**Kick-off memo: floor-cleaning robot with charging dock**

Sales wants a robot that sweeps, vacuums and wet-wipes hard floors and low rugs in one pass, then returns to its dock. Buyers live in flats, clean daily and compare prices, so this is a cheap product. Plan on 400,000 a year.

**Targets**
- Runs under furniture with 95 mm of clearance and turns on the spot in a 400 mm passage. Parked, robot and dock stand out no more than 500 mm from the wall.
- Robot, filled, under 4 kg.
- At least 350 ml of dust and 175 ml of water, emptied and filled without tools.
- Fan suction of at least 2,000 Pa. Dust beside the skirting must be reached too.
- At least 0.25 m/s, and over rounded door sills of 15 mm.
- On-board supply 14.4 V, rated power 25 W, 90 minutes per charge. Recharged within 5 hours.
- Must not drive down stairs, and must notice a knock from ahead or on a front flank.
- No dripping when parked.
- Owners turn it over to pull out hair. The dust container must stay in, and nothing they clean or replace may need more than a screwdriver.
- Battery to IEC 62133.

**Given interface**
The wall adapter is our standard one: 20 V, 1 A, with a 5.5 x 2.1 mm barrel plug.

**Environment**
Indoor rooms, with dust, hair, grit and splashes of clean water.

**Making**
We have an assembly plant and toolroom. Around us are the usual appliance suppliers: sheet-metal and machining shops, foundries, plastics and rubber moulders, spring and wire makers, textile and foam converters, electronics assemblers, and catalogue houses for electrical and mechanical parts.

Please propose a layout, the main mechanisms and a making plan, with every target answered.

---

**What the brief means in loads**

Filled, the robot weighs an estimated 3.3 kg, or 32 N. Nearly all of it rests on two drive wheels, at most 16 N each. The hardest moment is the 15 mm sill. A wheel of 33 mm radius then needs 16 N x √(33² − 18²) mm = 0.44 N·m.

**Fitting under the sofa and between chair legs**

1. **Round body, 350 mm across and 82 mm high, with the drive wheels close to its widest line.** It turns almost in its own circle. A square body of the same width would sweep 495 mm and stick in the 400 mm passage. Of the rigid parts, the mop holder's grips reach furthest, 180 mm from the centre.

2. **Heavy things ahead, air and water behind.** From the nose back come caster, battery, roller, bin, then fan and pump. The battery keeps the nose down on its caster. The main board lies above the battery.

3. **Dust box and water tank in one moulding under one lid.** A tank in the mop holder would need 175 ml / 275 cm² = 6.4 mm of depth plus two walls, about 10 mm. Only 5 mm is free there. The shared bin holds about 0.4 l of dust and 0.2 l of water, and lifts out by a handle. Its inner wall rises to the rim, which keeps spilt filling water away from the filter.

**Keeping grip over sills**

4. **Each wheel hangs on a swing arm that is also its gearbox.** Fixed wheels would lose the floor when the nose rides up. The arm is 53 mm long and swings 28 degrees, which lowers the wheel by 24 mm. A tension spring pulls with an estimated 15 N on a 24 mm horn, so the wheel presses with 15 x 24 / 53 = 7 N. That is less than its 16 N share of the weight, so the body sits firmly on its stops in normal driving.

5. **Three spur stages, 58.7 to 1.** A 5,500 rpm motor gives 94 rpm and 0.32 m/s. The drive is rated at 0.18 N·m, or 5.5 N of push per wheel, and peaks at 0.63 N·m against the 0.44 needed. In the last mesh the peak is 0.63 / 0.0168 = 38 N on teeth 5 mm wide and of module 0.7. That is about 36 MPa with a form factor of 0.3, against acetal's yield of about 65; tooth life is to be tested. Acetal and nylon gears alternate, so that unlike plastics rub.

6. **A bronze bush carries the axle beside the wheel.** The wheel overhangs, so the weight loads the bush with 16 x 24 / 15.5 = 25 N, only 0.5 MPa on 8 x 6 mm.

**Getting dirt to the mouth**

7. **A 140 mm roller with two side brushes.** The brushes' tips reach 192 mm from the centre line, 17 mm past the body, and sweep edge dust inward.

8. **The roller's motor lies parallel and drives by a toothed belt.** In line, the 38 mm can would end 118 mm from the centre, inside the wheel hood that starts at 105.5 mm. Pulleys of 14 and 32 teeth bring 3,200 rpm down to 1,400. At the 0.15 N·m peak the belt pulls 0.15 / 0.0102 = 15 N, with 6.4 teeth in mesh.

9. **The roller unit floats.** It pivots 42 mm ahead of the roller and rises 5 mm over rugs. A thin TPE bellows joins its throat to the bin.

**Wetting the cloth, not the dock**

10. **A pump and a one-way valve feed three drippers.** A wick would go on feeding while parked. The valve opens at 5 kPa, and a full tank's head is about 65 mm, or 0.64 kPa.

**Noticing walls, stairs and the dock**

11. **One curved bumper on V-shaped guides.** It moves 4 mm back or 3 mm aside, so a knock on the flank also trips the light gates. Seven infrared sensors look through its window. Four more look down at the front edge for stairs.

12. **Dock with two sprung leaves.** A bronze leaf of 10 x 0.5 mm, 57 mm from root to crest, has 0.18 N/mm and presses with about 1 N. A black blade parts the two middle beacons, so the robot sees both only near the centre line.

**Power and wiring**

13. **Four 18650 cells in series, 2.9 Ah**, bought as a pack with protection board and thermistor. The charger gives 0.74 A at up to 16.8 V, 12 W out of the adapter's 20. The battery's plug has a wider pitch than the others. The leads of battery, keys and bumper have spare loops, so they can be plugged in before those units close.

**Making 400,000 a year**

- **Shells, chassis, bin, arms, hubs, dock:** injection-moulded ABS, clear where the user checks dust and water. Walls are mostly 1.8 to 3 mm, with 0.5 degrees of draft inside and 1 degree on the outer skin. Slides form the exhaust holes and the bumper's recesses.
- **Gears, pulleys, caster:** moulded acetal and nylon. Gate marks get 0.7 mm of room where a neighbour runs close.
- **Tyres and side brushes:** TPE moulded over their hubs.
- **Bumper band, scraper, foams, cloth:** die-cut.
- **Charging pads and dock contacts:** stamped brass and phosphor bronze, plated.
- **Springs:** coiled stainless wire.
- **Key, light ring, windows:** polycarbonate, moulded, except the bumper's window, which is die-cut and rolled.
- **Fan boot, bin seal, fill plug:** pressed rubber and silicone.
- **Circuit boards:** FR-4, reflow-soldered.
- **Bought:** motors, fan, pump, valves, battery, sensors, bearings, belt, pins and screws.

**Order of assembly**

1. Fit charging pads, cliff sensors, speaker, bellows, side drives, drippers and pump to the chassis.
2. Hang in the roller unit and screw on its keepers.
3. Add wheel modules, hoods and suspension springs, then boot and fan.
4. Fit bumper strip, light gates and main board, then the upper shell with keys, bin, lid and front panel.
5. Slide on the bumper, plug in the battery and close the bottom cover.
6. Add roller, guard, side brushes, caster and mop.
7. Build the dock on its base: contacts, board with baffle, shell, window, screws and feet.

**Service:** the guard unsnaps and the roller slides 7.2 mm aside and drops out. The caster pulls out, and each side brush has one screw.

**Check against the brief**

- **95 mm clearance:** met, 82 mm.
- **400 mm passage:** met, 361 mm. The robot turns about its axle line, 5 mm behind the centre, and the nose reaches 180.4 mm from there. The soft brushes bend.
- **500 mm from the wall:** met, 422 mm.
- **Under 4 kg:** met by estimate, 3.3 kg; to be weighed.
- **Dust and water:** met, about 0.4 l and 0.2 l, without tools.
- **2,000 Pa:** met at 14.4 V by the fan's rating of 2,200 Pa. At 12 V it would fall to 2,200 x (12 / 14.4)² = 1,530, a miss, unless its driver holds the speed. The supplier must confirm that or wind it for 12 V. Leakage up to the mouth is to be tested.
- **Skirting:** reached by 17 mm; pick-up to be tested.
- **0.25 m/s:** met at 14.4 V, 0.32 m/s. On a nearly flat battery of 12 V it falls to 0.32 x 12 / 14.4 = 0.27 m/s, to be checked under load. A motor wound for 5,000 rpm would have a tenth more peak torque, but fall to about 0.245, just short.
- **15 mm sill:** torque suffices, but grip is in doubt. Even a sill of 15 mm radius asks for a friction of √(48² − 33²) / 33 = 1.06, about all that soft tyres give. If the tread doesn't bite, larger wheels are needed. Grip and the mop's passage to be tested.
- **14.4 V:** met, 4 x 3.6 V.
- **25 W:** to be tested. The main drives' ratings add up to 29 W, so they must not all run at full load for long. The controller has yet to be programmed to cap the average over a minute at 25 W, which lets the wheels' short peaks on a sill through. The roller gives way, as the fan has only 200 Pa to spare and the wheels must keep their speed. With all else at full load, the roller would get 25 - 22 = 3 W of its 7, less what the electronics take, and might stall. Whether a rug ever loads everything for so long is part of the test. If one does, a thriftier fan must be found.
- **90 minutes:** met at a steady 25 W. 14.4 x 2.9 = 42 Wh lasts 100 minutes. Cells of 2.5 Ah in the same size would last only 86.
- **5 hours' charging:** 2.9 / 0.74 = 3.9 hours, plus the final taper; to be tested.
- **Stairs and knocks:** sensors provided; to be tested. All four stair sensors are at the front, so the robot may reverse only over floor that it has just crossed.
- **No dripping:** margin of more than seven on the valve; to be tested.
- **Turned over:** met at rest, by estimate; jerks are to be tested. Two pairs of magnets hold about 12 N at 226 mm from the hinge, 2.7 N·m, against about 0.9 N·m from a full bin and the lid. That is a factor of 3, so only a jerk of 2 g opens the lid. With a single pair, half a g would do. The tank's 1.2 mm vent stays open, so a full tank may weep; it needs a membrane that holds water back.
- **Screwdriver at most:** met. Seven cross-head screws, two of them in the side brushes, free the bottom cover and with it the battery; filter, roller, caster and cloth come out by hand.
- **Dust, hair, grit and splashes:** not shown. The key's gap opens above its board; splash and dust tests must tell whether it needs a sealing skin.
- **IEC 62133:** to be tested with the pack's supplier.
- **Cheap:** not costed.

**Trade-offs and open points**

- The nose weighs on its caster with only about 2 N, as much as both leaves push up. Stiffer leaves would lift it, so contact pressure stays low. That leaves no margin: the nose must be weighed, and ballasted if it lifts.
- The gear cases have no rubbing seal against fine dust. If grit gets in during the dust test, the axles need felt rings.
- The mop holder, side brushes and roller guard must come off before the bottom cover.
- The bellows is glued to the chassis and depends on a primer. Should it fail a peel test, a frame has to clamp it.
- The lid's magnets and weight take a pull of about 12 N at the finger lip. That may lift the tail, so the other hand has to hold the robot down; the pull is to be tested.

design.py (build123d, millimetres) builds the pieces and their assembly, and ends with product, the parts list, where each made piece names the folder of its shop programs. Its other words: bodies: what moves as one, the first standing still; joins: how the copies of a body hold; joints: a tree, each at 0 in the pose drawn; stops: copies that meet at the end of a range; couples: gears, screws, belts and cables; followers: pushed along until they touch; rolls: how it runs on the floor; springs: their two ends; cables: drawn only; order: each copy with the way it comes from, and how far; show: about six seconds of the product at work; along: threaded on before the wire is fixed; bends: pressed aside as the other moves; limbs: a latch, tab or flap that bends as part of its piece; yearly: how many are made in a year; spec: the ratings, loads, sizes and flows of such a product; drives: what moves each axis; tools: tool points with their payload. Part 1 of 5:

FILE: design.py
"""Robot vacuum and mop with two side brushes, standing on its charging dock. The nose points to -y, +x is its left side."""

import math

from build123d import *


# ---- Moulding and screws
THICK, WALL, THIN, DRAFT = 2.5, 2.0, 1.8, 0.5
PLAY = 0.25  # running clearance of moulded faces
COVE, SHUT_OFF = 1.0, 3.5  # radius in the inside corners of mouldings, and the lean of edges along which a mould's halves meet
GATE_ROOM = 0.7  # room for the mark that a gate leaves
BIG_BOSS, BIG_PILOT, BIG_CLEAR = 6.0, 2.3, 3.2  # for ISO 7049 ST2.9 screws
SMALL_BOSS, SMALL_PILOT, SMALL_CLEAR = 4.6, 1.75, 2.5  # for ISO 7049 ST2.2 screws
PIN_D, PIN_L, PIN_FOOT, PIN_FREE = 2.0, 16.0, -2.4, 2.2  # ISO 2338 dowels, shut in between blind holes
SHAFT_FLAT = 0.5  # depth of the flat on the motors' shafts
BEARING_D, BEARING_BORE, BEARING_W = 16.0, 8.0, 5.0  # size 688

# ---- Skin
RADIUS, HEIGHT, SKIN_DRAFT = 175.0, 82.0, 1.0
RIM_R, PANEL_R, PANEL_TOP, PANEL_UNDER = 170.0, 163.4, 81.0, 78.6
SEAM_Y, SEAM_GAP = -77.5, 0.7
KEY_Y, KEY_L, KEY_W, KEY_RING, KEY_TRAVEL, KEY_ROCK = -117.0, 41.0, 23.0, 1.2, 0.3, 0.8
KEY_FLOAT = 0.5  # the key rests on its switches, so far under the light ring's shoulder
DECK_Z, DECK_TOP, DECK_R = 70.5, 73.0, 163.5
BUMPER_Z, BUMPER_END, SHELL_START, BUMPER_WALL, BUMPER_TRAVEL = 20.0, 10.0, 17.0, 3.0, 4.0
BUMPER_SWAY = 3.0  # a knock on its flank pushes it so far aside, and as far back along the 45 degree edges of its guides
WINDOW_Z, WINDOW_H, WINDOW_END, WINDOW_R, WINDOW_T = 38.0, 25.0, -13.0, 173.5, 1.0
BAND_H, BAND_END, BAND_R, BAND_T, BAND_CORNER = 11.0, -15.0, 173.9, 1.5, 8.0
STRIP_Z, STRIP_R, STRIP_SCREW_R = 17.0, 165.0, 171.7
STRIP_SCREWS = (-86, -66, -40, -12, 12, 40, 66, 86)  # degrees from the nose
EYES, EYE_W, EYE_H = (-76, -54, -25, 0, 25, 54, 76), 12.0, 10.0  # infrared sensors behind the window
VENT_D, VENT_PITCH, VENT_RISE, VENT_Z, VENT_ROWS = 2.0, 6.5, 3.6, 50.0, (19, 22, 23, 24, 23, 22, 19)
FINGER_LIP_R, FINGER_LIP_RISE = 36.0, 1.0
CATCH_X, CATCH_Y, CATCH_LOW, CATCH_HIGH, CATCH_BOSS = 16.0, 138.0, DECK_TOP - 1.2, DECK_TOP + 0.2, 10.6  # two pairs of magnets, 12 N, keep the lid shut and the bin in when the robot lies on its back
HINGE_X, HINGE_Y, HINGE_Z, HINGE_T, HINGE_PIN, LID_OPEN = 105.0, -88.0, 76.1, 24.0, 4.4, 95.0
NECK_IN, NECK_OUT, NECK_FOOT, NECK_WEB, STOP_PAD = 12.5, 16.9, 32.0, 4.3, 0.8  # the hinge's swan neck, and the pad that stops it
CRADLES = [s * HINGE_X + t * (HINGE_T / 2 + 2.3) for s in (1, -1) for t in (1, -1)]
PANEL_SCREWS, PANEL_SEAT = [*((s * HINGE_X + t * (HINGE_T / 2 + 3.2), HINGE_Y + 7) for s in (1, -1) for t in (1, -1)), (-45, -138), (45, -138)], DECK_Z + 0.5

# ---- Chassis and underside
FLOOR_Z, FLOOR_TOP, FLOOR_R, TUB_TOP = 20.3, 22.8, 163.0, 52.0
COVER_Z, COVER_FLAT_R, COVER_FRONT_R, COVER_REAR_R, COVER_SLOPE = 9.0, 140.0, 166.0, 174.0, 0.19
SILL_Z, SILL_RAMP = 15.6, 28.0  # the front edge, 0.8 thick, rises to ride up on a rounded sill
LEDGE_X, LEDGE_Y, LEDGE_Z = 112.0, 64.0, 14.0  # raised corners that take the mop holder's hooks
BOWL_R, BOWL_Z, SMALL_HOLE = 36.0, 12.2, (-77, -87, 5.0)  # dishes round the side brushes, and a hole beside the right one
COVER_SCREWS, COVER_SEAT = [(-71, -111), (71, -111), (-127, 56), (127, 56), (0, 97)], 18.3
TOWERS, TOWER_TOP = [(s * x, y) for x, y in ((64, -123), (157, -4), (140, 72), (88, 131)) for s in (1, -1)], 60.0
BAY_X, BAY_FRONT, BAY_REAR, BAY_WALL = 98.0, -23.6, 74.6, 2.4
HUMP_Y, HUMP_Z = 8.0, 49.0  # roof over the roller
MOUTH_X, MOUTH_FRONT, MOUTH_REAR = 97.0, -53.0, 7.5
BATTERY_L, BATTERY_W, BATTERY_H, BATTERY_Y, BATTERY_Z = 133.0, 38.0, 19.5, -82.3, 12.9  # four 18650 cells with their straps and wrap; the protection board lies in the valley between them
BATTERY_PLUG_X, VH_PITCH = 61.5, 3.96  # JST VH, 10 A: plus, thermistor, minus
XH_PITCH, PH_PITCH = 2.5, 2.0  # JST plugs of the charging pads and the pump
CASTER_Y, CASTER_R, CASTER_TRAIL, CASTER_WHEEL_R, CASTER_WHEEL_W = -129.5, 21.0, 8.0, 10.5, 12.0
FORK_TOP, CASTER_ROOF, CASTER_BUSH_TOP, CASTER_STEM, CASTER_THRUST, CASTER_GRIP = 25.0, 27.5, 38.5, 4.0, 6.5, 17.5  # steel stem, and the boss that bears the nose
CASTER_RING_Z = CASTER_BUSH_TOP + 0.55  # an O-ring 2.5 x 1 in the stem's groove keeps the caster in, and lets it go at a pull
PAD_X, PAD_Y, PAD_L, PAD_W, PAD_T, PAD_Z, PAD_FOLD = 43.0, -124.0, 19.0, 14.0, 0.3, 9.5, 3.0
CLIFFS, CLIFF_R, CLIFF_L, CLIFF_W, CLIFF_EAR, CLIFF_SEAT = (-61.5, -17, 17, 61.5), 156.0, 22.0, 8.0, 8.5, 27.8
SPRING_X, SPRING_Z, SPRING_FRONT, SPRING_L, SPRING_D, SPRING_WIRE = 78.0, 27.0, -147.0, 20.0, 7.0, 0.5  # bumper springs
GUIDE_X, GUIDE_Y, GUIDE_D, GUIDE_END, GUIDE_WASHER = 89.0, -115.0, 5.0, STRIP_Z - 0.2, 12.0  # bumper's posts, and the washers that span their windows
GATE_X, GATE_Y, GATE_GAP, GATE_SEAT, VANE_X = 86.5, -122.0, 10.0, 27.8, 98.0  # its light gates
GATE_LEG, GATE_W = 3.0, 5.0  # section of a light gate's legs
BOARD_X, BOARD_FRONT, BOARD_REAR, BOARD_Z, BOARD_T = 56.0, -148.0, -68.0, 43.0, 1.6
BOARD_SCREWS = [(-50, -74), (50, -74), (-28, -143), (28, -143)]
KEY_BOARD_L, KEY_BOARD_W, KEY_BOARD_Z, KEY_SCREW_X, KEY_PITCH = 44.0, 44.0, 63.9, 17.0, 19.0
SPEAKER_TURN, SPEAKER_R, SPEAKER_D, SPEAKER_MAGNET = -159.5, 166.7, 28.0, 15.0  # behind the exhaust holes
MAGNET_X, MAGNET_D, MAGNET_H, MOP_MAGNET_Y, BIN_MAGNET_Z = -72.0, 8.0, 3.0, 98.0, 40.0  # tell that bin and mop holder are in

# ---- Wheel modules
WHEEL_R, WHEEL_W, WHEEL_X, AXLE_Y, HUB_R, TREAD_BLOCKS, TREAD_DEPTH = 33.0, 18.0, 109.0, 5.0, 28.0, 24, 1.8
STAGES, GEAR_SHIFT = ((0.5, 12, 44), (0.6, 12, 48), (0.7, 12, 48)), 0.3  # module and teeth, 58.7 to 1
NYLON_SHIFT = 0.1  # the PA6 wheels are shifted in further, since they swell 0.7% in room air
GEAR_THRUST, PIN_SLOT = 3.6, 0.2  # the gears' hubs bear on bosses of the cover, whose seat for the first pin is a slot
GEAR_AT = [sum(m * (a + b) / 2 for m, a, b in STAGES[:k]) for k in range(4)]
ARM_L, ARM_X, ARM_DEPTH, NOSE_R, TAIL_R, PIVOT_Z, DROP = GEAR_AT[3], 128.5, 12.5, 15.2, 20.2, 38.0, 28.0
ARM_TILT = math.degrees(math.asin((PIVOT_Z - WHEEL_R) / ARM_L))
PIVOT_Y = AXLE_Y - ARM_L * math.cos(math.radians(ARM_TILT))
SLEEVE_R, SLEEVE_L, TRUNNION_R, HORN_L, HORN_W, HOOK_PEG = 14.3, 24.0, 4.0, 24.0, 9.0, 4.4
ARM_SCREWS, ARM_THRUST = [(-11.2, 0), (41, 16.2), (41, -16.2)], 0.8  # countersunk; the shoulder round the trunnion takes the side load
MOTOR_D, MOTOR_L, MOTOR_BOSS, MOTOR_HOLES, ENCODER_L = 24.4, 30.8, 6.4, 8.5, 5.0  # 370 size can, centred by its boss; M3 holes 17 apart
HOOD_IN, HOOD_OUT, HOOD_FRONT, HOOD_REAR, HOOD_ROOF, ARCH_R = 105.5, 146.0, -66.0, 29.5, PIVOT_Z + NOSE_R, 35.3
HOOD_SCREWS, HOOD_PEGS, HOOD_PEG = [(116, -68.2), (148.2, -28), (117, 44.6)], [(147.8, -38), (147.8, 22)], 2.4
PULL_X, PULL_POST_Y, PULL_D, PULL_WIRE = 135.0, 24.0, 6.0, 0.8  # suspension spring
PULL_L = PULL_POST_Y - PIVOT_Y - HOOK_PEG
DROP_SWITCH_X, DROP_SWITCH_TRAVEL, DROP_SWITCH_PRESS = 128.9, 2.0, 1.4  # the horn presses it over the last 4 degrees of the drop
DROP_SWITCH_Y = PIVOT_Y + HORN_L * math.sin(math.radians(DROP)) + HORN_W / 2 + DROP_SWITCH_TRAVEL - DROP_SWITCH_PRESS
DROP_SWITCH_Z = PIVOT_Z + HORN_L * math.cos(math.radians(DROP))

# ---- Side brushes
BRUSH_X, BRUSH_Y, BRUSH_REACH, BRUSH_ARM, BRUSH_HUB_R, BRUSH_POSE = 107.0, -92.0, 85.0, 33.0, 13.0, {1: 25.0, -1: 119.0}
BRUSH_ROOT_Z, BRUSH_ARM_Z, BRUSH_TIP_Z, BRUSH_SQUARE, BRUSH_SEAT = 7.0, 3.9, 0.9, 5.0, 8.3
BRUSH_CORE_R, BRUSH_CORE_Z, BRUSH_TOP = 10.8, 5.2, 12.0  # the rigid hub inside the soft ring
SIDE_MOTOR_OFFSET, SIDE_EARS, SIDE_SEAT = 22.0, [(-11, 17), (-11, -17)], 6.0

# ---- Roller unit
ROLLER_Y, ROLLER_R, CORE_R, BRISTLE_L, BRISTLE_TWIST = -24.0, 19.5, 10.0, 70.0, 55.0
TUNNEL_R, TUNNEL_X, GUARD_Z, GUARD_TOP, GUARD_BAR_X = 21.0, 80.5, 5.0, 6.8, 26.0
END_WALL, END_SLOT, GUARD_GROOVES = 2.3, 10.1, (85, 90)  # the housing's ends and the slot in each
SQUARE, SQUARE_L, ROLLER_STUB, ROLLER_SHIFT = 5.6, 6.2, 5.8, 7.2  # the roller's drive; with the guard off, the roller slides off it to the left
GUARD_WIRE_D, GUARD_WIRE_L, GUARD_WIRE_Z, GUARD_BRIDGE = 0.8, 46.0, 5.9, 4.0  # two cross wires, moulded in
FLOAT_Y, FLOAT_Z, FLOAT, FLOAT_PIN, KEEPER_X = -66.0, 27.0, 7.0, 4.4, TUNNEL_X + 10
THROAT_X, THROAT_FRONT, THROAT_REAR, THROAT_TOP = 28.0, -16.0, -3.3, 44.0
BELLOWS_CREASE_Z = 47.2  # a 0.6 wall of 40 Shore A: as the housing floats up, its front folds inward at the crease, and the rest slides on the throat
LATCH_X, LATCH_Z, SCRAPER_L, SCRAPER_Y, SCRAPER_Z = 50.0, 19.0, 146.0, -4.5, 0.1
REST_X, REST_Z, REST_W, REST_FRONT, REST_REAR = TUNNEL_X - 1.75, 19.0, 9.0, 3.5, 6.0  # off the floor, the housing hangs by two lugs on ledges of the bottom cover
BELT_PITCH, BELT_TEETH, BELT_W, PULLEY_TEETH, BELT_DEPTH, BELT_SET = 2.0, 63, 4.0, (14, 32), 9.1, 0.3  # GT2, 6.4 teeth in mesh
GROOVE_FLANK, GROOVE_OFFSET, GROOVE_ROOT, GROOVE_EDGE = 1.03, 0.4, 0.585, 0.15  # radii of the GT2 tooth, with 0.03 of play
PULLEY_Z, PULLEY_TOP, FLANGE = 3.2, 7.8, 0.9  # each pulley has one flange, on opposite sides of the belt
DRIVE_AT, DRIVE_MOTOR_D, DRIVE_MOTOR_L, DRIVE_HOLES, DRIVE_SHAFT = (22.0, 32.9), 27.7, 37.8, 8.0, 2.3  # 385 size can, M2.5 holes 16 apart
CASE_EARS, CASE_SCREWS = [(25.3, 2.5), (-21, 13.5)], [(12.3, 18.2), (17, 0.2), (-6.3, 15.9)]

# ---- Air and water
FAN_Y, FAN_Z, FAN_R, FAN_EARS = 112.0, 40.0, 32.0, [(-37, 100), (37, 100), (-27, 141)]
BOOT_X, BOOT_REAR, FOAM_Y, FOAM_W = 30.0, 136.0, 152.0, 70.0
BIN_X, BIN_FRONT, BIN_STEP, BIN_REAR, BIN_SHELF, BIN_TOP, BIN_CORNER = 97.7, -22.9, 10.6, 74.4, 52.2, 76.0, 6.0
TANK_X, TANK_TOP, FILL_AT, FILL_D = 32.5, 72.5, (66.0, 30.0), 14.0  # 200 ml; filler and vent lie in the open, beside the dust box's lid
FILTER_X, FILTER_Y, FILTER_L, FILTER_TOP, FILTER_LAYERS = -42.0, 56.5, 72.0, 72.0, (1.5, 3.0, 9.0)  # mesh, foam, HEPA
FILTER_H, FILTER_RIM, FILTER_SEAL_T, PLEATS = FILTER_TOP - FLOOR_TOP - THIN, 3.5, 3.0, 7.0  # the foam seal is squeezed to 2.3 against the bin's rear wall
BIN_CATCH_X, FLAP_T, FLAP_OPEN = -26.0, 0.6, 60.0  # the dust lid's two catches, and the flap over the inlet
HANDLE_Y, HANDLE_Z, HANDLE_X, HANDLE_EYE, HANDLE_PLAY, HANDLE_ARM, HANDLE_BAR, HANDLE_SWING = 26.0, 75.55, 104.0, 3.2, 0.4, 3.0, 14.0, 175.3
NIPPLE_AT, WATER_Y, BARB_X, DRIPS = (73.0, 64.0), 84.0, (73.0, 64.0), (-50, 0, 50)
DRIP_SCREWS, DRIP_TOP, DRIP_T = [(-58, 84), (83, 84)], 19.0, 2.8
LUER_D, LUER_L, LUER_TAPER, VALVE_Z = 4.0, 7.5, 1.72, FLOOR_TOP + 0.2  # 6% Luer cone of ISO 80369-7 for the one-way valve
PUMP_Y, PUMP_Z, PUMP_EARS, TUBE_D, TUBE_BORE, TUBE_BEND = 103.0, 52.5, [(53, 111), (84, 111)], 5.0, 3.0, 12.0
MOP_Y, MOP_R, MOP_Z, MOP_HOOK, CLOTH_T, MOP_PAD_T = 56.0, 172.0, 4.0, (128.0, 82.0), 4.6, 1.0  # the floor presses the cloth to the holder's height

# ---- Dock
DOCK_X, DOCK_BACK, DOCK_FACE, DOCK_H, DOCK_CORNER, DOCK_TOE, DOCK_WALL = 76.0, -247.0, -195.0, 83.5, 11.0, -102.0, 3.0
DOCK_LIFT, DOCK_FEET, FOOT_D, FOOT_H = 0.5, [(s * 60, y) for y in (-239, -118) for s in (1, -1)], 6.0, 1.0  # rubber feet; the dock's heights count from its sole
DOCK_WINDOW_Z, DOCK_WINDOW_TOP, DOCK_WINDOW_BACK, DOCK_WINDOW_T, DOCK_RECESS, DOCK_NOTCH_Y = 27.5, 80.5, -222.0, 1.3, 1.8, -222.5
RAMP = [(-196, 17), (-193.5, 13), (-188, 11), (-142, 6.6), (-112, 5.2), (-101, 2.6)]  # top of the foot
TRACK_X, TRACK_END = 24.0, -164.0  # the caster's track, open to the floor instead of thinly webbed
CONTACT_W, CONTACT_T, CONTACT_Z, CONTACT_LOW, CONTACT_SCREW_Y, CONTACT_CREST_Y = 10.0, 0.5, 3.0, 2.2, -189.0, -127.0
CONTACT_WINDOW, CONTACT_ROOT_Y, CONTACT_TIP_Y, CONTACT_BEND, CONTACT_SLOPES = (-142.0, -118.5), -184.0, -119.5, 2.0, (15.0, 45.0, 35.0)
# The leaf is drawn as the robot presses it down. It is bent up 6 degrees further at its root, 5.7 mm at the crest, and presses with 1 N at 0.18 N/mm.
# When the robot leaves, the crest rises 3 mm, until the leaf meets the edge of its window.
CONTACT_FREE, CONTACT_SINK = 6.0, 0.2
DOCK_TOWERS, DOCK_BOARD_L, DOCK_BOARD_H, DOCK_BOARD_Y, DOCK_BASE_T = [(-58, -221), (58, -221)], 40.0, 68.0, -230.6, 1.5
JACK_Z, PLUG_BAY_Y, PLUG_BAY_W, PLUG_BAY_H = 15.0, -221.0, 26.0, 22.5  # the 5.5 x 2.1 socket opens into a bay in the sole that takes a straight plug and two fingers
BEACON_Z, BEACON_X, BAFFLE_L, BAFFLE_SCREW = WINDOW_Z + WINDOW_H / 2 - DOCK_LIFT, (4.0, 12.0), 29.5, 9.0

SIDES = (1, -1)  # left, right
LEAN, SHUT_LEAN = math.tan(math.radians(DRAFT)), math.tan(math.radians(SHUT_OFF))


# ---- Shapes that mouldings are built from
def polar(r, angle):
    """The point at radius r, so many degrees from the nose toward the left side."""
    return r * math.sin(math.radians(angle)), -r * math.cos(math.radians(angle))


def skin(z, inset=0.0):
    """Radius of the outer wall at height z."""
    return RADIUS - inset - (z - BUMPER_Z) * math.tan(math.radians(SKIN_DRAFT))


def outline(points):
    """A flat face through corners (x, y) or (x, y, radius)."""
    face = Face(Wire.make_polygon([p[:2] for p in points]))
    for x, y, r in (p for p in points if len(p) == 3 and p[2]):
        face = face.fillet_2d(r, [min(face.vertices(), key=lambda v: math.hypot(v.X - x, v.Y - y))])
    return face if face.normal_at().Z > 0 else Face(Wire([e.reversed() for e in face.outer_wire().order_edges()[::-1]]))


def rounded(x0, x1, y0, y1, r=0.0):
    (x0, x1), (y0, y1) = sorted((x0, x1)), sorted((y0, y1))
    return outline([(x0, y0, r), (x1, y0, r), (x1, y1, r), (x0, y1, r)])


def hull(a, ra, b, rb):
    """Two circles and the tangents between them."""
    a, b = Vector(a), Vector(b)
    heading, spread = math.atan2(b.Y - a.Y, b.X - a.X), math.acos((ra - rb) / (b - a).length)
    on = lambda centre, r, turn: centre + Vector(math.cos(heading + turn), math.sin(heading + turn)) * r
    return Face(Wire([Edge.make_three_point_arc(on(a, ra, spread), on(a, ra, math.pi), on(a, ra, -spread)), Edge.make_line(on(a, ra, -spread), on(b, rb, -spread)),
                      Edge.make_three_point_arc(on(b, rb, -spread), on(b, rb, 0), on(b, rb, spread)), Edge.make_line(on(b, rb, spread), on(a, ra, spread))]))


def arch(y, z, r, foot, lean=LEAN):
    """A round top about (y, z) on two legs that spread with the draft down to the height foot."""
    wide = r + (z - foot) * lean
    corners = [(y - r, z), (y - wide, foot), (y + wide, foot), (y + r, z)]
    return Face(Wire([*(Edge.make_line(p, q) for p, q in zip(corners, corners[1:])), Edge.make_three_point_arc((y + r, z), (y, z + r), (y - r, z))]))


def prism(face, z0, z1, draft=DRAFT):
    """The face at z0, drawn to z1 and narrowing with the draft."""
    face = face if face.normal_at().Z > 0 else -face
    solid = Solid.extrude_taper(face, (0, 0, abs(z1 - z0)), draft) if draft else Solid.extrude(face, (0, 0, abs(z1 - z0)))
    return (solid if z1 > z0 else solid.mirror(Plane.XY)).moved(Location((0, 0, z0)))


def block(x0, x1, y0, y1, z0, z1, r=0.0, draft=DRAFT):
    """A block with these sizes at z0 that narrows toward z1."""
    return prism(rounded(x0, x1, y0, y1, r), z0, z1, draft)


def pocket(x0, x1, y0, y1, z0, z1, r=0.0, draft=DRAFT):
    """A room with these sizes at its floor z0 that widens toward its mouth z1."""
    (x0, x1), (y0, y1), more = sorted((x0, x1)), sorted((y0, y1)), abs(z1 - z0) * math.tan(math.radians(draft))
    return block(x0 - more, x1 + more, y0 - more, y1 + more, z1, z0, r and r + more, draft)


def slab(x0, x1, y0, y1, z0, z1, r=0.0):
    return block(x0, x1, y0, y1, z0, z1, r, 0)


def peg(start, way, length, d, draft=0.0):
    """A pin or hole from start along way; d holds at its far end."""
    plane = Plane(start, z_dir=way)
    return Solid.make_cone(d / 2 + length * math.tan(math.radians(draft)), d / 2, length, plane) if draft else Solid.make_cylinder(d / 2, length, plane)


def post(x, y, z0, z1, d, draft=DRAFT):
    """A boss or cored hole from z0 to z1, where it is d across."""
    return peg((x, y, z0), (0, 0, z1 - z0), abs(z1 - z0), d, draft)


def disc(x, y, z0, z1, d):
    return post(x, y, z0, z1, d, 0)


def across(face, x0, x1):
    """A side view (y, z), drawn from x0 to x1."""
    return Solid.extrude(Plane.YZ.offset(min(x0, x1)) * face, (abs(x1 - x0), 0, 0))


def turned(points):
    """A section (r, z), turned about z with its seam at the tail."""
    return Solid.revolve(Plane.YZ * outline(points), 360, Axis.Z)


def one(shape):
    return (Compound(list(shape)) if isinstance(shape, list) else shape).solid()


def common(a, b):
    return one(a.intersect(b))


def level(edges, z):
    """The edges that lie flat at height z."""
    return [edge for edge in edges if all(abs((edge @ t).Z - z) < 1e-4 for t in (0, 0.5, 1))]


def upright_edges(edges):
    return [edge for edge in edges if all(abs((edge % t).Z) > 0.98 for t in (0, 0.5, 1))]


def inside_corners(shape, way=1):
    """The edges along which two faces meet in a sharp inside corner; with way -1, in an outside corner."""
    faces = {}
    for face in shape.faces():
        for edge in face.edges():
            faces.setdefault(edge, []).append(face)
    into = lambda edge, a, b: a.normal_at(edge.position_at(0.5)).cross(edge.tangent_at(0.5)).dot(b.normal_at(edge.position_at(0.5)))
    return [edge for edge, pair in faces.items() if len(pair) == 2 and way * into(edge, *pair) > 0.5]


def eased(solid, z, r=COVE):
    """The solid with its edges at height z rounded; as a room, it leaves a cove there."""
    return solid.fillet(r, level(solid.edges(), z))


def domed(solid, r=COVE):
    """The solid with all its corners rounded but those round its foot."""
    foot = solid.bounding_box().min.Z
    return solid.fillet(r, [edge for edge in inside_corners(solid, -1) if (edge @ 0.5).Z > foot + 0.01])


def footed(solid, z, r=COVE):
    """A wall, rib or boss that stands or hangs at height z, with a cove round its foot."""
    plate = slab(-300, 300, -300, 300, z, z - math.copysign(1, solid.center().Z - z))
    joined = one(solid.fuse(plate))
    return one(joined.fillet(r, level(inside_corners(joined), z)).cut(plate))


def both_sides(solids):
    return [*solids, *(s.mirror(Plane.YZ) for s in solids)]


def flatted(d, z0, z1):
    """A motor's shaft, or its hole, with a flat toward +x."""
    return common(disc(0, 0, z0, z1, d), slab(-d, d / 2 - SHAFT_FLAT, -d, d, z0, z1))


def latch(at, heading, z0, z1, width=9.6, thick=1.3, barb=0.8):
    """A tapered snap hook that stands on z0 and catches at z1, its barb toward heading and sloped at 45 degrees to let go at a pull; and the window under the barb."""
    lean, flare, root, tip = (z1 - z0 + 3) * LEAN, (z1 - z0 + 3) * SHUT_LEAN, z1 - 0.1, z1 - 0.1 + barb
    sides = block(-width / 2 - flare, width / 2 + flare, -10, 10, z0 - 3, z1 + 5, draft=SHUT_OFF)
    hook = outline([(-thick - 2 * lean, z0 - 0.5), (-lean, z0 - 0.5), (0, root), (barb, tip), (barb, tip + 0.5), (-0.4, tip + 2.8), (-thick, tip + 2.8)])
    window = outline([(-lean, z0 - 2.5), (barb + 0.6 + flare, z0 - 2.5), (barb + 0.6, tip), (barb, tip), (0, root), (-lean, z0 - 0.5)])
    return [common(across(face, -width, width), sides).moved(Location((*at, 0), heading - 90)) for face in (hook, window)]


def gear_face(module, teeth, shift, phase, backlash=0.08):
    """Involute teeth of 20 degrees; phase 0 puts a tooth on +x, 0.5 a gap."""
    pressure, pitch_r = math.radians(20), module * teeth / 2
    base, tip, root = pitch_r * math.cos(pressure), pitch_r + module * (1 + shift), pitch_r - module * (1.25 - shift)
    involute, at = lambda a: math.tan(a) - a, lambda r, a: Vector(r * math.cos(a), r * math.sin(a))
    half = lambda r: (math.pi / 2 + 2 * shift * math.tan(pressure) - backlash) / teeth + involute(pressure) - involute(math.acos(min(base / r, 1)))
    foot, edges = max(base, root), []
    for k in range(teeth):
        a, b, flank = 2 * math.pi * (k + phase) / teeth, 2 * math.pi * (k + 1 + phase) / teeth, (foot, (2 * foot + tip) / 3, tip)
        gap = [at(foot, a + half(foot)), *([at(root, a + half(foot)), at(root, b - half(foot))] if foot > root else []), at(foot, b - half(foot))]
        edges += [Edge.make_three_point_arc(*(at(r, a - half(r)) for r in flank)), Edge.make_line(at(tip, a - half(tip)), at(tip, a + half(tip))),
                  Edge.make_three_point_arc(*(at(r, a + half(r)) for r in flank[::-1])), *(Edge.make_line(p, q) for p, q in zip(gap, gap[1:]))]
    return Face(Wire(edges))


def bent_strip(points, thick, radius, width):
    """A strip with its width along x, whose middle runs through points (y, z), with that inside radius at its bends."""
    path, faces = [Vector(p) for p in points], []
    ways = [(b - a).normalized() for a, b in zip(path, path[1:])]
    for side in SIDES:
        normals = [Vector(-w.Y, w.X) * side for w in ways]
        mitres = [(n + m) / (1 + n.dot(m)) for n, m in zip([normals[0], *normals], [*normals, normals[-1]])]
        radii = [0, *(radius + thick * (a.cross(b).Z * side < 0) for a, b in zip(ways, ways[1:])), 0]
        faces += [(*tuple(p + m * thick / 2)[:2], r) for p, m, r in zip(path, mitres, radii)][::side]
    return across(outline(faces), -width / 2, width / 2)


# ---- Upper shell, top panels and key
def wall_room(inset, z0, z1):
    """All that lies so far inside the outer wall."""
    return turned([(0, z0), (skin(z0, inset), z0), (skin(z1, inset), z1), (0, z1)])


def rim_points(bottom):
    """The outer wall and its rounded rim, from the bottom up and over to the inner face."""
    return [(skin(bottom), bottom), (skin(HEIGHT), HEIGHT, 2.4), (RIM_R, HEIGHT, 1.0)]


def behind(y, bottom=FLOOR_Z, draft=DRAFT):
    """All that lies behind y; its front leans back with the draft."""
    return block(-200, 200, y, 200, bottom, HEIGHT + 2, draft=draft)


def vent_holes():
    """The exhaust field in the rear wall, cored along y."""
    spots = [((k - (count - 1) / 2) * VENT_PITCH, VENT_Z + (row - len(VENT_ROWS) // 2) * VENT_RISE) for row, count in enumerate(VENT_ROWS) for k in range(count)]
    return [peg((x, math.sqrt(RIM_R ** 2 - x ** 2), z), (0, 1, 0), 8, VENT_D) for x, z in spots]


def shell_room():
    """The inside of the upper shell: stepped in where it tucks under the bumper's ends."""
    rear = common(wall_room(2.8, FLOOR_Z - 1, DECK_Z).rotate(Axis.Z, 180), behind(SHELL_START + THICK, FLOOR_Z - 1))
    room = one(wall_room(BUMPER_WALL + BUMPER_SWAY + 2.3, FLOOR_Z - 1, DECK_Z).rotate(Axis.Z, 180).fuse(rear.fillet(COVE + 0.3, upright_edges(rear.edges()))))
    return eased(room, DECK_Z)


def behind_tongues():
    """All that lies behind the leaning ends of the upper shell's tongues."""
    return behind(1, FLOOR_Z - 1, SHUT_OFF)


def key_slot(grow=0.0):
    reach = (KEY_L - KEY_W) / 2
    return hull((0, -reach), KEY_W / 2 + grow, (0, reach), KEY_W / 2 + grow)


def make_upper_shell():
    ribs = [block(44.4, 45.6, BAY_REAR + 6, 160, DECK_Z, DECK_Z - 4), block(34.4, 35.6, -152, BAY_FRONT - 6, DECK_Z, DECK_Z - 3),
            *(block(x - 0.75, x + 0.75, HINGE_Y - 16, HINGE_Y + 28, DECK_Z, DECK_Z - 5.5) for x in (HINGE_X + s * (HINGE_T / 2 + 7.5) for s in SIDES))]
    with BuildPart() as shell:
        with BuildSketch(Plane.XZ):
            add(outline([(0, FLOOR_Z), *rim_points(FLOOR_Z), (RIM_R - 0.15, DECK_TOP, COVE), (0, DECK_TOP)]))
        revolve(axis=Axis.Z)
        add(across(outline([(SHELL_START, FLOOR_Z), (200, FLOOR_Z), (200, HEIGHT + 0.01), (SHELL_START + (HEIGHT + 0.01 - FLOOR_Z) * LEAN, HEIGHT + 0.01, 2)]), -200, 200), mode=Mode.INTERSECT)
        # Tongues under the bumper's ends
        step = one(common(wall_room(BUMPER_WALL + BUMPER_SWAY + 0.3, FLOOR_Z, DECK_TOP), behind_tongues()).fuse(common(wall_room(2, FLOOR_Z, DECK_TOP), behind(SHELL_START))))
        add(step.fillet(COVE, upright_edges(inside_corners(step))))
        add(shell_room(), mode=Mode.SUBTRACT)
        with BuildSketch(Plane.XY.offset(DECK_Z)):
            Circle(DECK_R)
        extrude(amount=THICK)
        # Screw bosses, hinge cradles and stiffening ribs
        add([*(post(x, y, DECK_Z, TOWER_TOP, BIG_BOSS + 0.4) for x, y in TOWERS), *(post(s * KEY_SCREW_X, KEY_Y, DECK_Z, KEY_BOARD_Z + BOARD_T, SMALL_BOSS) for s in SIDES),
             *(block(x - 2, x + 2, HINGE_Y - 4.2, HINGE_Y + 4.2, DECK_TOP, HINGE_Z + 1) for x in CRADLES), *(disc(s * CATCH_X, CATCH_Y, CATCH_LOW - MAGNET_H, DECK_Z, CATCH_BOSS) for s in SIDES),
             *both_sides([footed(rib, DECK_Z, 0.6 * COVE) for rib in ribs])])
        add([slab(-BAY_X - 0.5, BAY_X + 0.5, BAY_FRONT - 0.2, BAY_REAR + 0.5, DECK_Z, DECK_TOP, BIN_CORNER),
             *(slab(s * HINGE_X - HINGE_T / 2 - 0.3, s * HINGE_X + HINGE_T / 2 + 0.3, HINGE_Y - 5.5, HINGE_Y + NECK_OUT + 2, DECK_Z, DECK_TOP) for s in SIDES),
             *(across(hull((HINGE_Y, HINGE_Z), (HINGE_PIN + PLAY) / 2, (HINGE_Y, HEIGHT), (HINGE_PIN + PLAY) / 2), x - 2.5, x + 2.5) for x in CRADLES),
             *(disc(x, y, DECK_Z, PANEL_SEAT, SMALL_BOSS) for x, y in PANEL_SCREWS),
             *(post(x, y, TOWER_TOP, DECK_Z - 1, BIG_PILOT) for x, y in TOWERS), *(disc(x, y, DECK_Z, DECK_TOP, SMALL_CLEAR) for x, y in PANEL_SCREWS),
             *(post(s * KEY_SCREW_X, KEY_Y, KEY_BOARD_Z, DECK_Z + 0.6, SMALL_PILOT) for s in SIDES), *(disc(s * CATCH_X, CATCH_Y, CATCH_LOW - MAGNET_H, CATCH_LOW, MAGNET_D + 0.1) for s in SIDES),
             prism(key_slot(-4), DECK_Z, DECK_TOP, 0).moved(Location((0, KEY_Y, 0))), *vent_holes()], mode=Mode.SUBTRACT)
    return shell.part


def top_disc():
    """Front panel and lid together: flat, rolling off to a lip at the edge."""
    edge, lip = PANEL_TOP - 1.1, PANEL_UNDER - 1.5
    with BuildPart() as top:
        with BuildSketch(Plane.YZ):
            with BuildLine():
                Polyline((PANEL_R, edge - 0.7), (PANEL_R, lip), (PANEL_R - 1.6, lip), (PANEL_R - 3, PANEL_UNDER - 0.6), (PANEL_R - 14, PANEL_UNDER), (0, PANEL_UNDER), (0, PANEL_TOP), (PANEL_R - 22, PANEL_TOP))
                roll = TangentArc((PANEL_R - 22, PANEL_TOP), (PANEL_R - 0.8, edge), tangent=(1, 0))
                RadiusArc(roll @ 1, (PANEL_R, edge - 0.7), 0.85)
            make_face()
        revolve(axis=Axis.Z)
    return top.part


def make_front_panel():
    with BuildPart() as panel:
        add(top_disc())
        add(slab(-200, 200, -200, SEAM_Y - SEAM_GAP / 2, DECK_TOP, HEIGHT), mode=Mode.INTERSECT)
        # A pad that stops each hinge, between two screw bosses
        add([*both_sides([slab(HINGE_X - HINGE_T / 2 - 3.2, HINGE_X + HINGE_T / 2 + 3.2, HINGE_Y + 5.5, SEAM_Y - SEAM_GAP / 2, PANEL_UNDER - STOP_PAD, PANEL_UNDER + 0.3)]),
             *(post(x, y, PANEL_UNDER + 0.3, DECK_TOP, SMALL_BOSS) for x, y in PANEL_SCREWS)])
        add([post(x, y, DECK_TOP, PANEL_UNDER - 0.2, SMALL_PILOT) for x, y in PANEL_SCREWS], mode=Mode.SUBTRACT)
        with BuildSketch(Plane.XY.offset(PANEL_UNDER)):
            with Locations((0, KEY_Y)):
                SlotOverall(KEY_L + 0.2, KEY_W + 0.2, rotation=90)
        extrude(amount=THICK, mode=Mode.SUBTRACT)
    return panel.part


def finger_swell(drop):
    return peg((0, PANEL_R + 2, PANEL_TOP + FINGER_LIP_RISE + 0.2 - FINGER_LIP_R - drop), (0, -1, -0.12), 26, 2 * FINGER_LIP_R)


def finger_room():
    return common(finger_swell(2.2), block(-20, 20, PANEL_R - 16, PANEL_R - 4.5, PANEL_UNDER - 1.6, HEIGHT))


def make_lid():
    front = SEAM_Y + SEAM_GAP / 2
    with BuildPart() as lid:
        add(top_disc())
        # The finger lip swells out of the rear edge.
        add(common(finger_swell(0), disc(0, 0, PANEL_UNDER + 0.2, HEIGHT + 1, 2 * PANEL_R - 0.4)))
        add(finger_room(), mode=Mode.SUBTRACT)
        add(across(outline([(front, HEIGHT + 1), (front, PANEL_TOP - 1), (front + 3, PANEL_UNDER - 3), (front + 3, DECK_TOP), (200, DECK_TOP), (200, HEIGHT + 1)]), -200, 200), mode=Mode.INTERSECT)
        # Feet, stiffening ribs and the slots for the hinges
        under = PANEL_UNDER + 0.3
        add([*both_sides([post(60, 135, under, DECK_TOP, 2.4), block(114.4, 115.6, -44, 90, under, DECK_TOP + 2)]), block(-116, 116, 89.4, 90.6, under, DECK_TOP + 2),
             block(-119, 119, -44.6, -43.4, under, DECK_TOP + 2), block(-70, 70, 123.4, 124.6, under, DECK_TOP + 2),
             *(slab(x - 0.6, x + 0.6, HINGE_Y + NECK_OUT, -44, PANEL_UNDER - 2, under) for s in SIDES for x in (s * HINGE_X - HINGE_T / 2 - 0.65, s * HINGE_X + HINGE_T / 2 + 0.65))])
        add(both_sides([post(CATCH_X, CATCH_Y, under, CATCH_HIGH, CATCH_BOSS)]))  # the magnets' seats
        add(both_sides([disc(CATCH_X, CATCH_Y, CATCH_HIGH, CATCH_HIGH + MAGNET_H, MAGNET_D + 0.1), disc(CATCH_X, CATCH_Y, CATCH_HIGH, PANEL_UNDER, MAGNET_D - 1.2)]), mode=Mode.SUBTRACT)
    return lid.part


def make_lid_hinge():  # a swan neck with two trunnions; its spoke meets the front panel when the lid is open
    hub, stop, half = PANEL_UNDER - HINGE_Z, PANEL_UNDER - STOP_PAD - HINGE_Z, HINGE_T / 2
    opened = lambda *points: [tuple(Vector(p).rotate(Axis.Z, -LID_OPEN))[:2] for p in points]
    with BuildPart() as hinge:
        add(post(0, 0, 0, half, 2 * NECK_OUT - 0.2, 1))
        add(post(0, 0, half, 0, 2 * NECK_IN, 1), mode=Mode.SUBTRACT)
        add(prism(outline([(0, hub), *opened((0, stop - NECK_WEB), (30, stop - NECK_WEB)), (30, -30), (30, hub)]), 0, half), mode=Mode.INTERSECT)
        add([post(0, 0, 0, half + 4.3, HINGE_PIN), prism(outline(opened((0, stop - NECK_WEB), (NECK_IN + 1.5, stop - NECK_WEB), (NECK_IN + 1.5, stop), (0, stop))), 0, half),
             prism(outline([(NECK_IN + 1, hub - NECK_WEB), (NECK_OUT + 5, hub - NECK_WEB), (NECK_FOOT, hub - 1.5), (NECK_FOOT, hub), (NECK_IN + 1, hub)]), 0, half)])
        mirror(about=Plane.XY)
    return hinge.part


def make_light_ring():
    shoulder = PANEL_UNDER - 1.5
    with BuildPart() as ring:
        add([prism(key_slot(), PANEL_UNDER, PANEL_TOP, 0), prism(key_slot(2.6), PANEL_UNDER, DECK_TOP, 1)])
        add([prism(key_slot(-KEY_RING), shoulder, PANEL_TOP, 0), prism(key_slot(1), DECK_TOP, shoulder, 1)], mode=Mode.SUBTRACT)
    return ring.part


def make_key():
    shoulder, skirt = PANEL_UNDER - 1.5 - KEY_FLOAT, DECK_TOP + KEY_ROCK
    with BuildPart() as key:
        add(prism(key_slot(-KEY_RING - PLAY), shoulder, PANEL_TOP, 1))
        fillet(key.edges().group_by(Axis.Z)[-1], 0.4)
        add([prism(key_slot(0.5), shoulder - 1.4, shoulder, 0), prism(key_slot(-KEY_RING - PLAY), shoulder - 1.4, skirt, 0)])
        add(prism(key_slot(-KEY_RING - PLAY - 1.3), skirt, PANEL_TOP - 1.6, 1), mode=Mode.SUBTRACT)
        add([post(0, s * KEY_PITCH / 2, PANEL_TOP - 1.6, DECK_Z, 2.2) for s in SIDES])  # stems onto the switches
    return key.part


# ---- Bumper
def ahead_of_gap(bottom):
    return across(outline([(-200, bottom), (BUMPER_END, bottom), (BUMPER_END - 0.55, HEIGHT + 0.01, 2), (-200, HEIGHT + 0.01)]), -200, 200)


def window_shape(r0, r1, grow=0.0):
    middle, r = WINDOW_Z + WINDOW_H / 2, WINDOW_H / 2 + grow
    return common(turned([(r0, 0), (r1, 0), (r1, HEIGHT), (r0, HEIGHT)]), across(hull((-200, middle), r, (WINDOW_END - WINDOW_H / 2, middle), r), -200, 200))


def band_shape(r0, r1, grow=0.0):
    top, end = BUMPER_Z + BAND_H + grow, BAND_END + grow
    return common(turned([(r0, 0), (r1, 0), (r1, HEIGHT), (r0, HEIGHT)]), across(outline([(-200, BUMPER_Z), (end, BUMPER_Z), (end, top, BAND_CORNER + grow), (-200, top)]), -200, 200))


def eye_holes():
    """Openings for the sensors, cored from the front or from a side."""
    z0, holes = WINDOW_Z + (WINDOW_H - EYE_H) / 2, []
    for angle in EYES:
        x, y = polar(WINDOW_R, angle)
        half = EYE_W / 2 * max(abs(x), abs(y)) / WINDOW_R
        holes.append(slab(x - half, x + half, y - 8, y + 8, z0, z0 + EYE_H) if abs(angle) < 45 else slab(x - 8, x + 8, y - half, y + half, z0, z0 + EYE_H))
    return holes


def make_bumper():
    shelf = DECK_TOP + 0.2  # the groove's floor, which slides on the deck
    with BuildPart() as bumper:
        with BuildSketch(Plane.YZ):
            add(outline([*rim_points(BUMPER_Z), (RIM_R - 0.15, shelf + 1.5), (DECK_R - 2.5, shelf + 1.5), (DECK_R - 2.5, shelf), (skin(shelf, BUMPER_WALL), shelf), (skin(BUMPER_Z, BUMPER_WALL), BUMPER_Z)]))
        revolve(axis=Axis.Z)
        add(ahead_of_gap(BUMPER_Z), mode=Mode.INTERSECT)
        add(eye_holes(), mode=Mode.SUBTRACT)
        add([common(post(*polar(STRIP_SCREW_R, a), shelf + 0.5, BUMPER_Z, 4.0), wall_room(2, BUMPER_Z, HEIGHT)) for a in STRIP_SCREWS])  # screw ribs
        add([window_shape(WINDOW_R, 180, 0.2), band_shape(BAND_R, 180, 0.3), *(post(*polar(STRIP_SCREW_R, a), BUMPER_Z, BUMPER_Z + 7, SMALL_PILOT) for a in STRIP_SCREWS)], mode=Mode.SUBTRACT)
    return bumper.part


def make_infrared_window():
    with BuildPart() as window:
        add(window_shape(WINDOW_R, WINDOW_R + WINDOW_T))
    return window.part


def make_bumper_band():
    with BuildPart() as band:
        add(band_shape(BAND_R, BAND_R + BAND_T))
    return band.part


def spring_peg(y0, y1):
    """The tongue that centres a bumper spring, and the steel that forms it from below."""
    return slab(SPRING_X - 2, SPRING_X + 2, y0, y1, SPRING_Z - 1.5, SPRING_Z + 1.5), block(SPRING_X - 2.2, SPRING_X + 2.2, y0 - 0.1, y1 + 0.1, STRIP_Z - 1, SPRING_Z - 1.5)


def guide_window():
    """The room of a guide post in the strip's arm: the springs centre the post in its V."""
    r = GUIDE_D / 2 + PLAY
    apex, half, front = GUIDE_Y - 0.2 + r * math.sqrt(2), r + BUMPER_SWAY, GUIDE_Y - BUMPER_TRAVEL + 0.2 - r
    return outline([(GUIDE_X, apex, r), (GUIDE_X - half, apex - half, 2), (GUIDE_X - half, front, 2.5), (GUIDE_X + half, front, 2.5), (GUIDE_X + half, apex - half, 2)])

def make_bumper_strip():
    tongue, window = spring_peg(SPRING_FRONT - 0.1, SPRING_FRONT + 4)
    with BuildPart() as strip:
        with BuildSketch(Plane.YZ):
            add(outline([(STRIP_R, STRIP_Z), (RADIUS, STRIP_Z, 1.0), (RADIUS, BUMPER_Z), (STRIP_R, BUMPER_Z)]))
        revolve(axis=Axis.Z)
        add(slab(-200, 200, -200, BUMPER_END, 0, HEIGHT), mode=Mode.INTERSECT)
        # Slotted guide arms, spring seats and the vanes for the light gates
        arm = outline([(GUIDE_X - 8.5, -147), (VANE_X + 4, -133), (VANE_X + 4, GATE_Y, 4), (GUIDE_X + 7, GUIDE_Y + 6, 4), (GUIDE_X - 8.5, GUIDE_Y + 6, 4)])
        add(both_sides([prism(arm, STRIP_Z, BUMPER_Z, 0), block(SPRING_X - 4, SPRING_X + 4, SPRING_FRONT - 2.2, SPRING_FRONT + 0.06, BUMPER_Z - 1, SPRING_Z + 4),
                        block(VANE_X - 0.8, VANE_X + 0.8, GATE_Y - 9, GATE_Y - BUMPER_TRAVEL / 2, BUMPER_Z, SPRING_Z + 4)]))
        add([*both_sides([prism(guide_window(), STRIP_Z, BUMPER_Z, 0), window]), *(disc(*polar(STRIP_SCREW_R, a), STRIP_Z, BUMPER_Z, SMALL_CLEAR) for a in STRIP_SCREWS),
             *(disc(*polar(STRIP_SCREW_R, a), STRIP_Z, STRIP_Z + 1.8, 4.6) for a in STRIP_SCREWS)], mode=Mode.SUBTRACT)
        add(both_sides([tongue]))
    return strip.part


# ---- Chassis
def cliff_place(angle):
    return Location((*polar(CLIFF_R, angle), 0), angle)


def roller_room():
    """The room for the roller unit: through the floor and under the bay's shelf."""
    room = block(-MOUTH_X - 0.7, MOUTH_X + 0.7, -60.6, HUMP_Y, FLOOR_Z - 1, HUMP_Z)
    return room.fillet(COVE, [edge for edge in room.edges() if edge.center().Z > FLOOR_Z and edge.center().Y > -60])


def battery_room():
    x, y, top = BATTERY_L / 2 + 0.5, BATTERY_W / 2 + 0.5, BATTERY_Z + BATTERY_H + 0.1
    return eased(block(-x, x, BATTERY_Y - y, BATTERY_Y + y, FLOOR_Z, top, 1.5), top)


def behind_gussets():
    """All that lies behind the leaning fronts of the two gussets in which the bay's side walls end."""
    return behind(BAY_FRONT - BAY_WALL - (HUMP_Z - FLOOR_Z + 1) * SHUT_LEAN, FLOOR_Z - 1, SHUT_OFF)


def cradle_flank():
    """All that lies outside the leaning inner face of the left float cradle."""
    return block(TUNNEL_X + 0.1, 120, -100, -30, FLOOR_Z - 1, 40, draft=SHUT_OFF)


def float_cradles():
    """Notches for the roller housing's arms and the seats of their pins, open downward."""
    seat = common(across(arch(FLOAT_Y, FLOAT_Z, FLOAT_PIN / 2 + PLAY, FLOOR_Z - 1), TUNNEL_X, TUNNEL_X + 8), block(70, TUNNEL_X + 6.2, -80, -50, FLOOR_Z - 1, 40))
    return both_sides([block(TUNNEL_X - 4.2, TUNNEL_X + 0.4, FLOAT_Y - 6, -58, FLOOR_Z - 1, FLOOR_TOP + COVE), common(seat, cradle_flank())])


def saddle(x0, x1, r, top):
    """The lower half of a swing arm's bearing."""
    return one(block(x0, x1, PIVOT_Y - r + 0.1, PIVOT_Y + r - 0.1, FLOOR_TOP, top).cut(peg((x0 - 1, PIVOT_Y, PIVOT_Z), (1, 0, 0), x1 - x0 + 2, 2 * r)))


def side_drive_place(side):
    return Location((side * BRUSH_X, BRUSH_Y, FLOOR_TOP), 90 - 90 * side)


def speaker_stand():
    """An upright plate with a notch for the speaker's magnet."""
    notch = [peg((0, -SPEAKER_R - 2, VENT_Z), (0, 1, 0), 6, SPEAKER_MAGNET + 0.2), slab(-SPEAKER_MAGNET / 2 - 0.1, SPEAKER_MAGNET / 2 + 0.1, -SPEAKER_R - 2, -SPEAKER_R + 4, VENT_Z, DECK_Z)]
    return one(footed(block(-11, 11, -SPEAKER_R, 2.2 - SPEAKER_R, FLOOR_TOP, VENT_Z + 2.5), FLOOR_TOP).cut(*notch)).rotate(Axis.Z, SPEAKER_TURN)


def boot_ribs():
    """Vanes that hold the boot's roof up against the fan, and the fences inside and behind its walls."""
    vane = footed(block(14.5, 23, -0.75, 0.75, FLOOR_TOP, FAN_Z - WALL - 0.2), FLOOR_TOP, COVE / 2)
    vanes = [vane.rotate(Axis.Z, turn).moved(Location((0, FAN_Y, 0))) for turn in (0, 55, 125, 180, 240, 300)]
    return [*vanes, *both_sides([block(BOOT_X - WALL - 1.5, BOOT_X - WALL - 0.1, BAY_REAR + 6, FAN_Y + 10, FLOOR_TOP, FLOOR_TOP + 4)]), block(-15, 15, BOOT_REAR + 0.05, BOOT_REAR + 1.5, FLOOR_TOP, FLOOR_TOP + 5)]


def gate_ribs():
    """Two ribs that take the left light gate's inner leg between them, so that it can't turn about its screw."""
    leg = VANE_X - GATE_GAP / 2
    return [block(leg - GATE_LEG, leg, GATE_Y + s * (GATE_W / 2 + 0.1), GATE_Y + s * (GATE_W / 2 + 1.2), FLOOR_TOP, FLOOR_TOP + 2, draft=3) for s in SIDES]
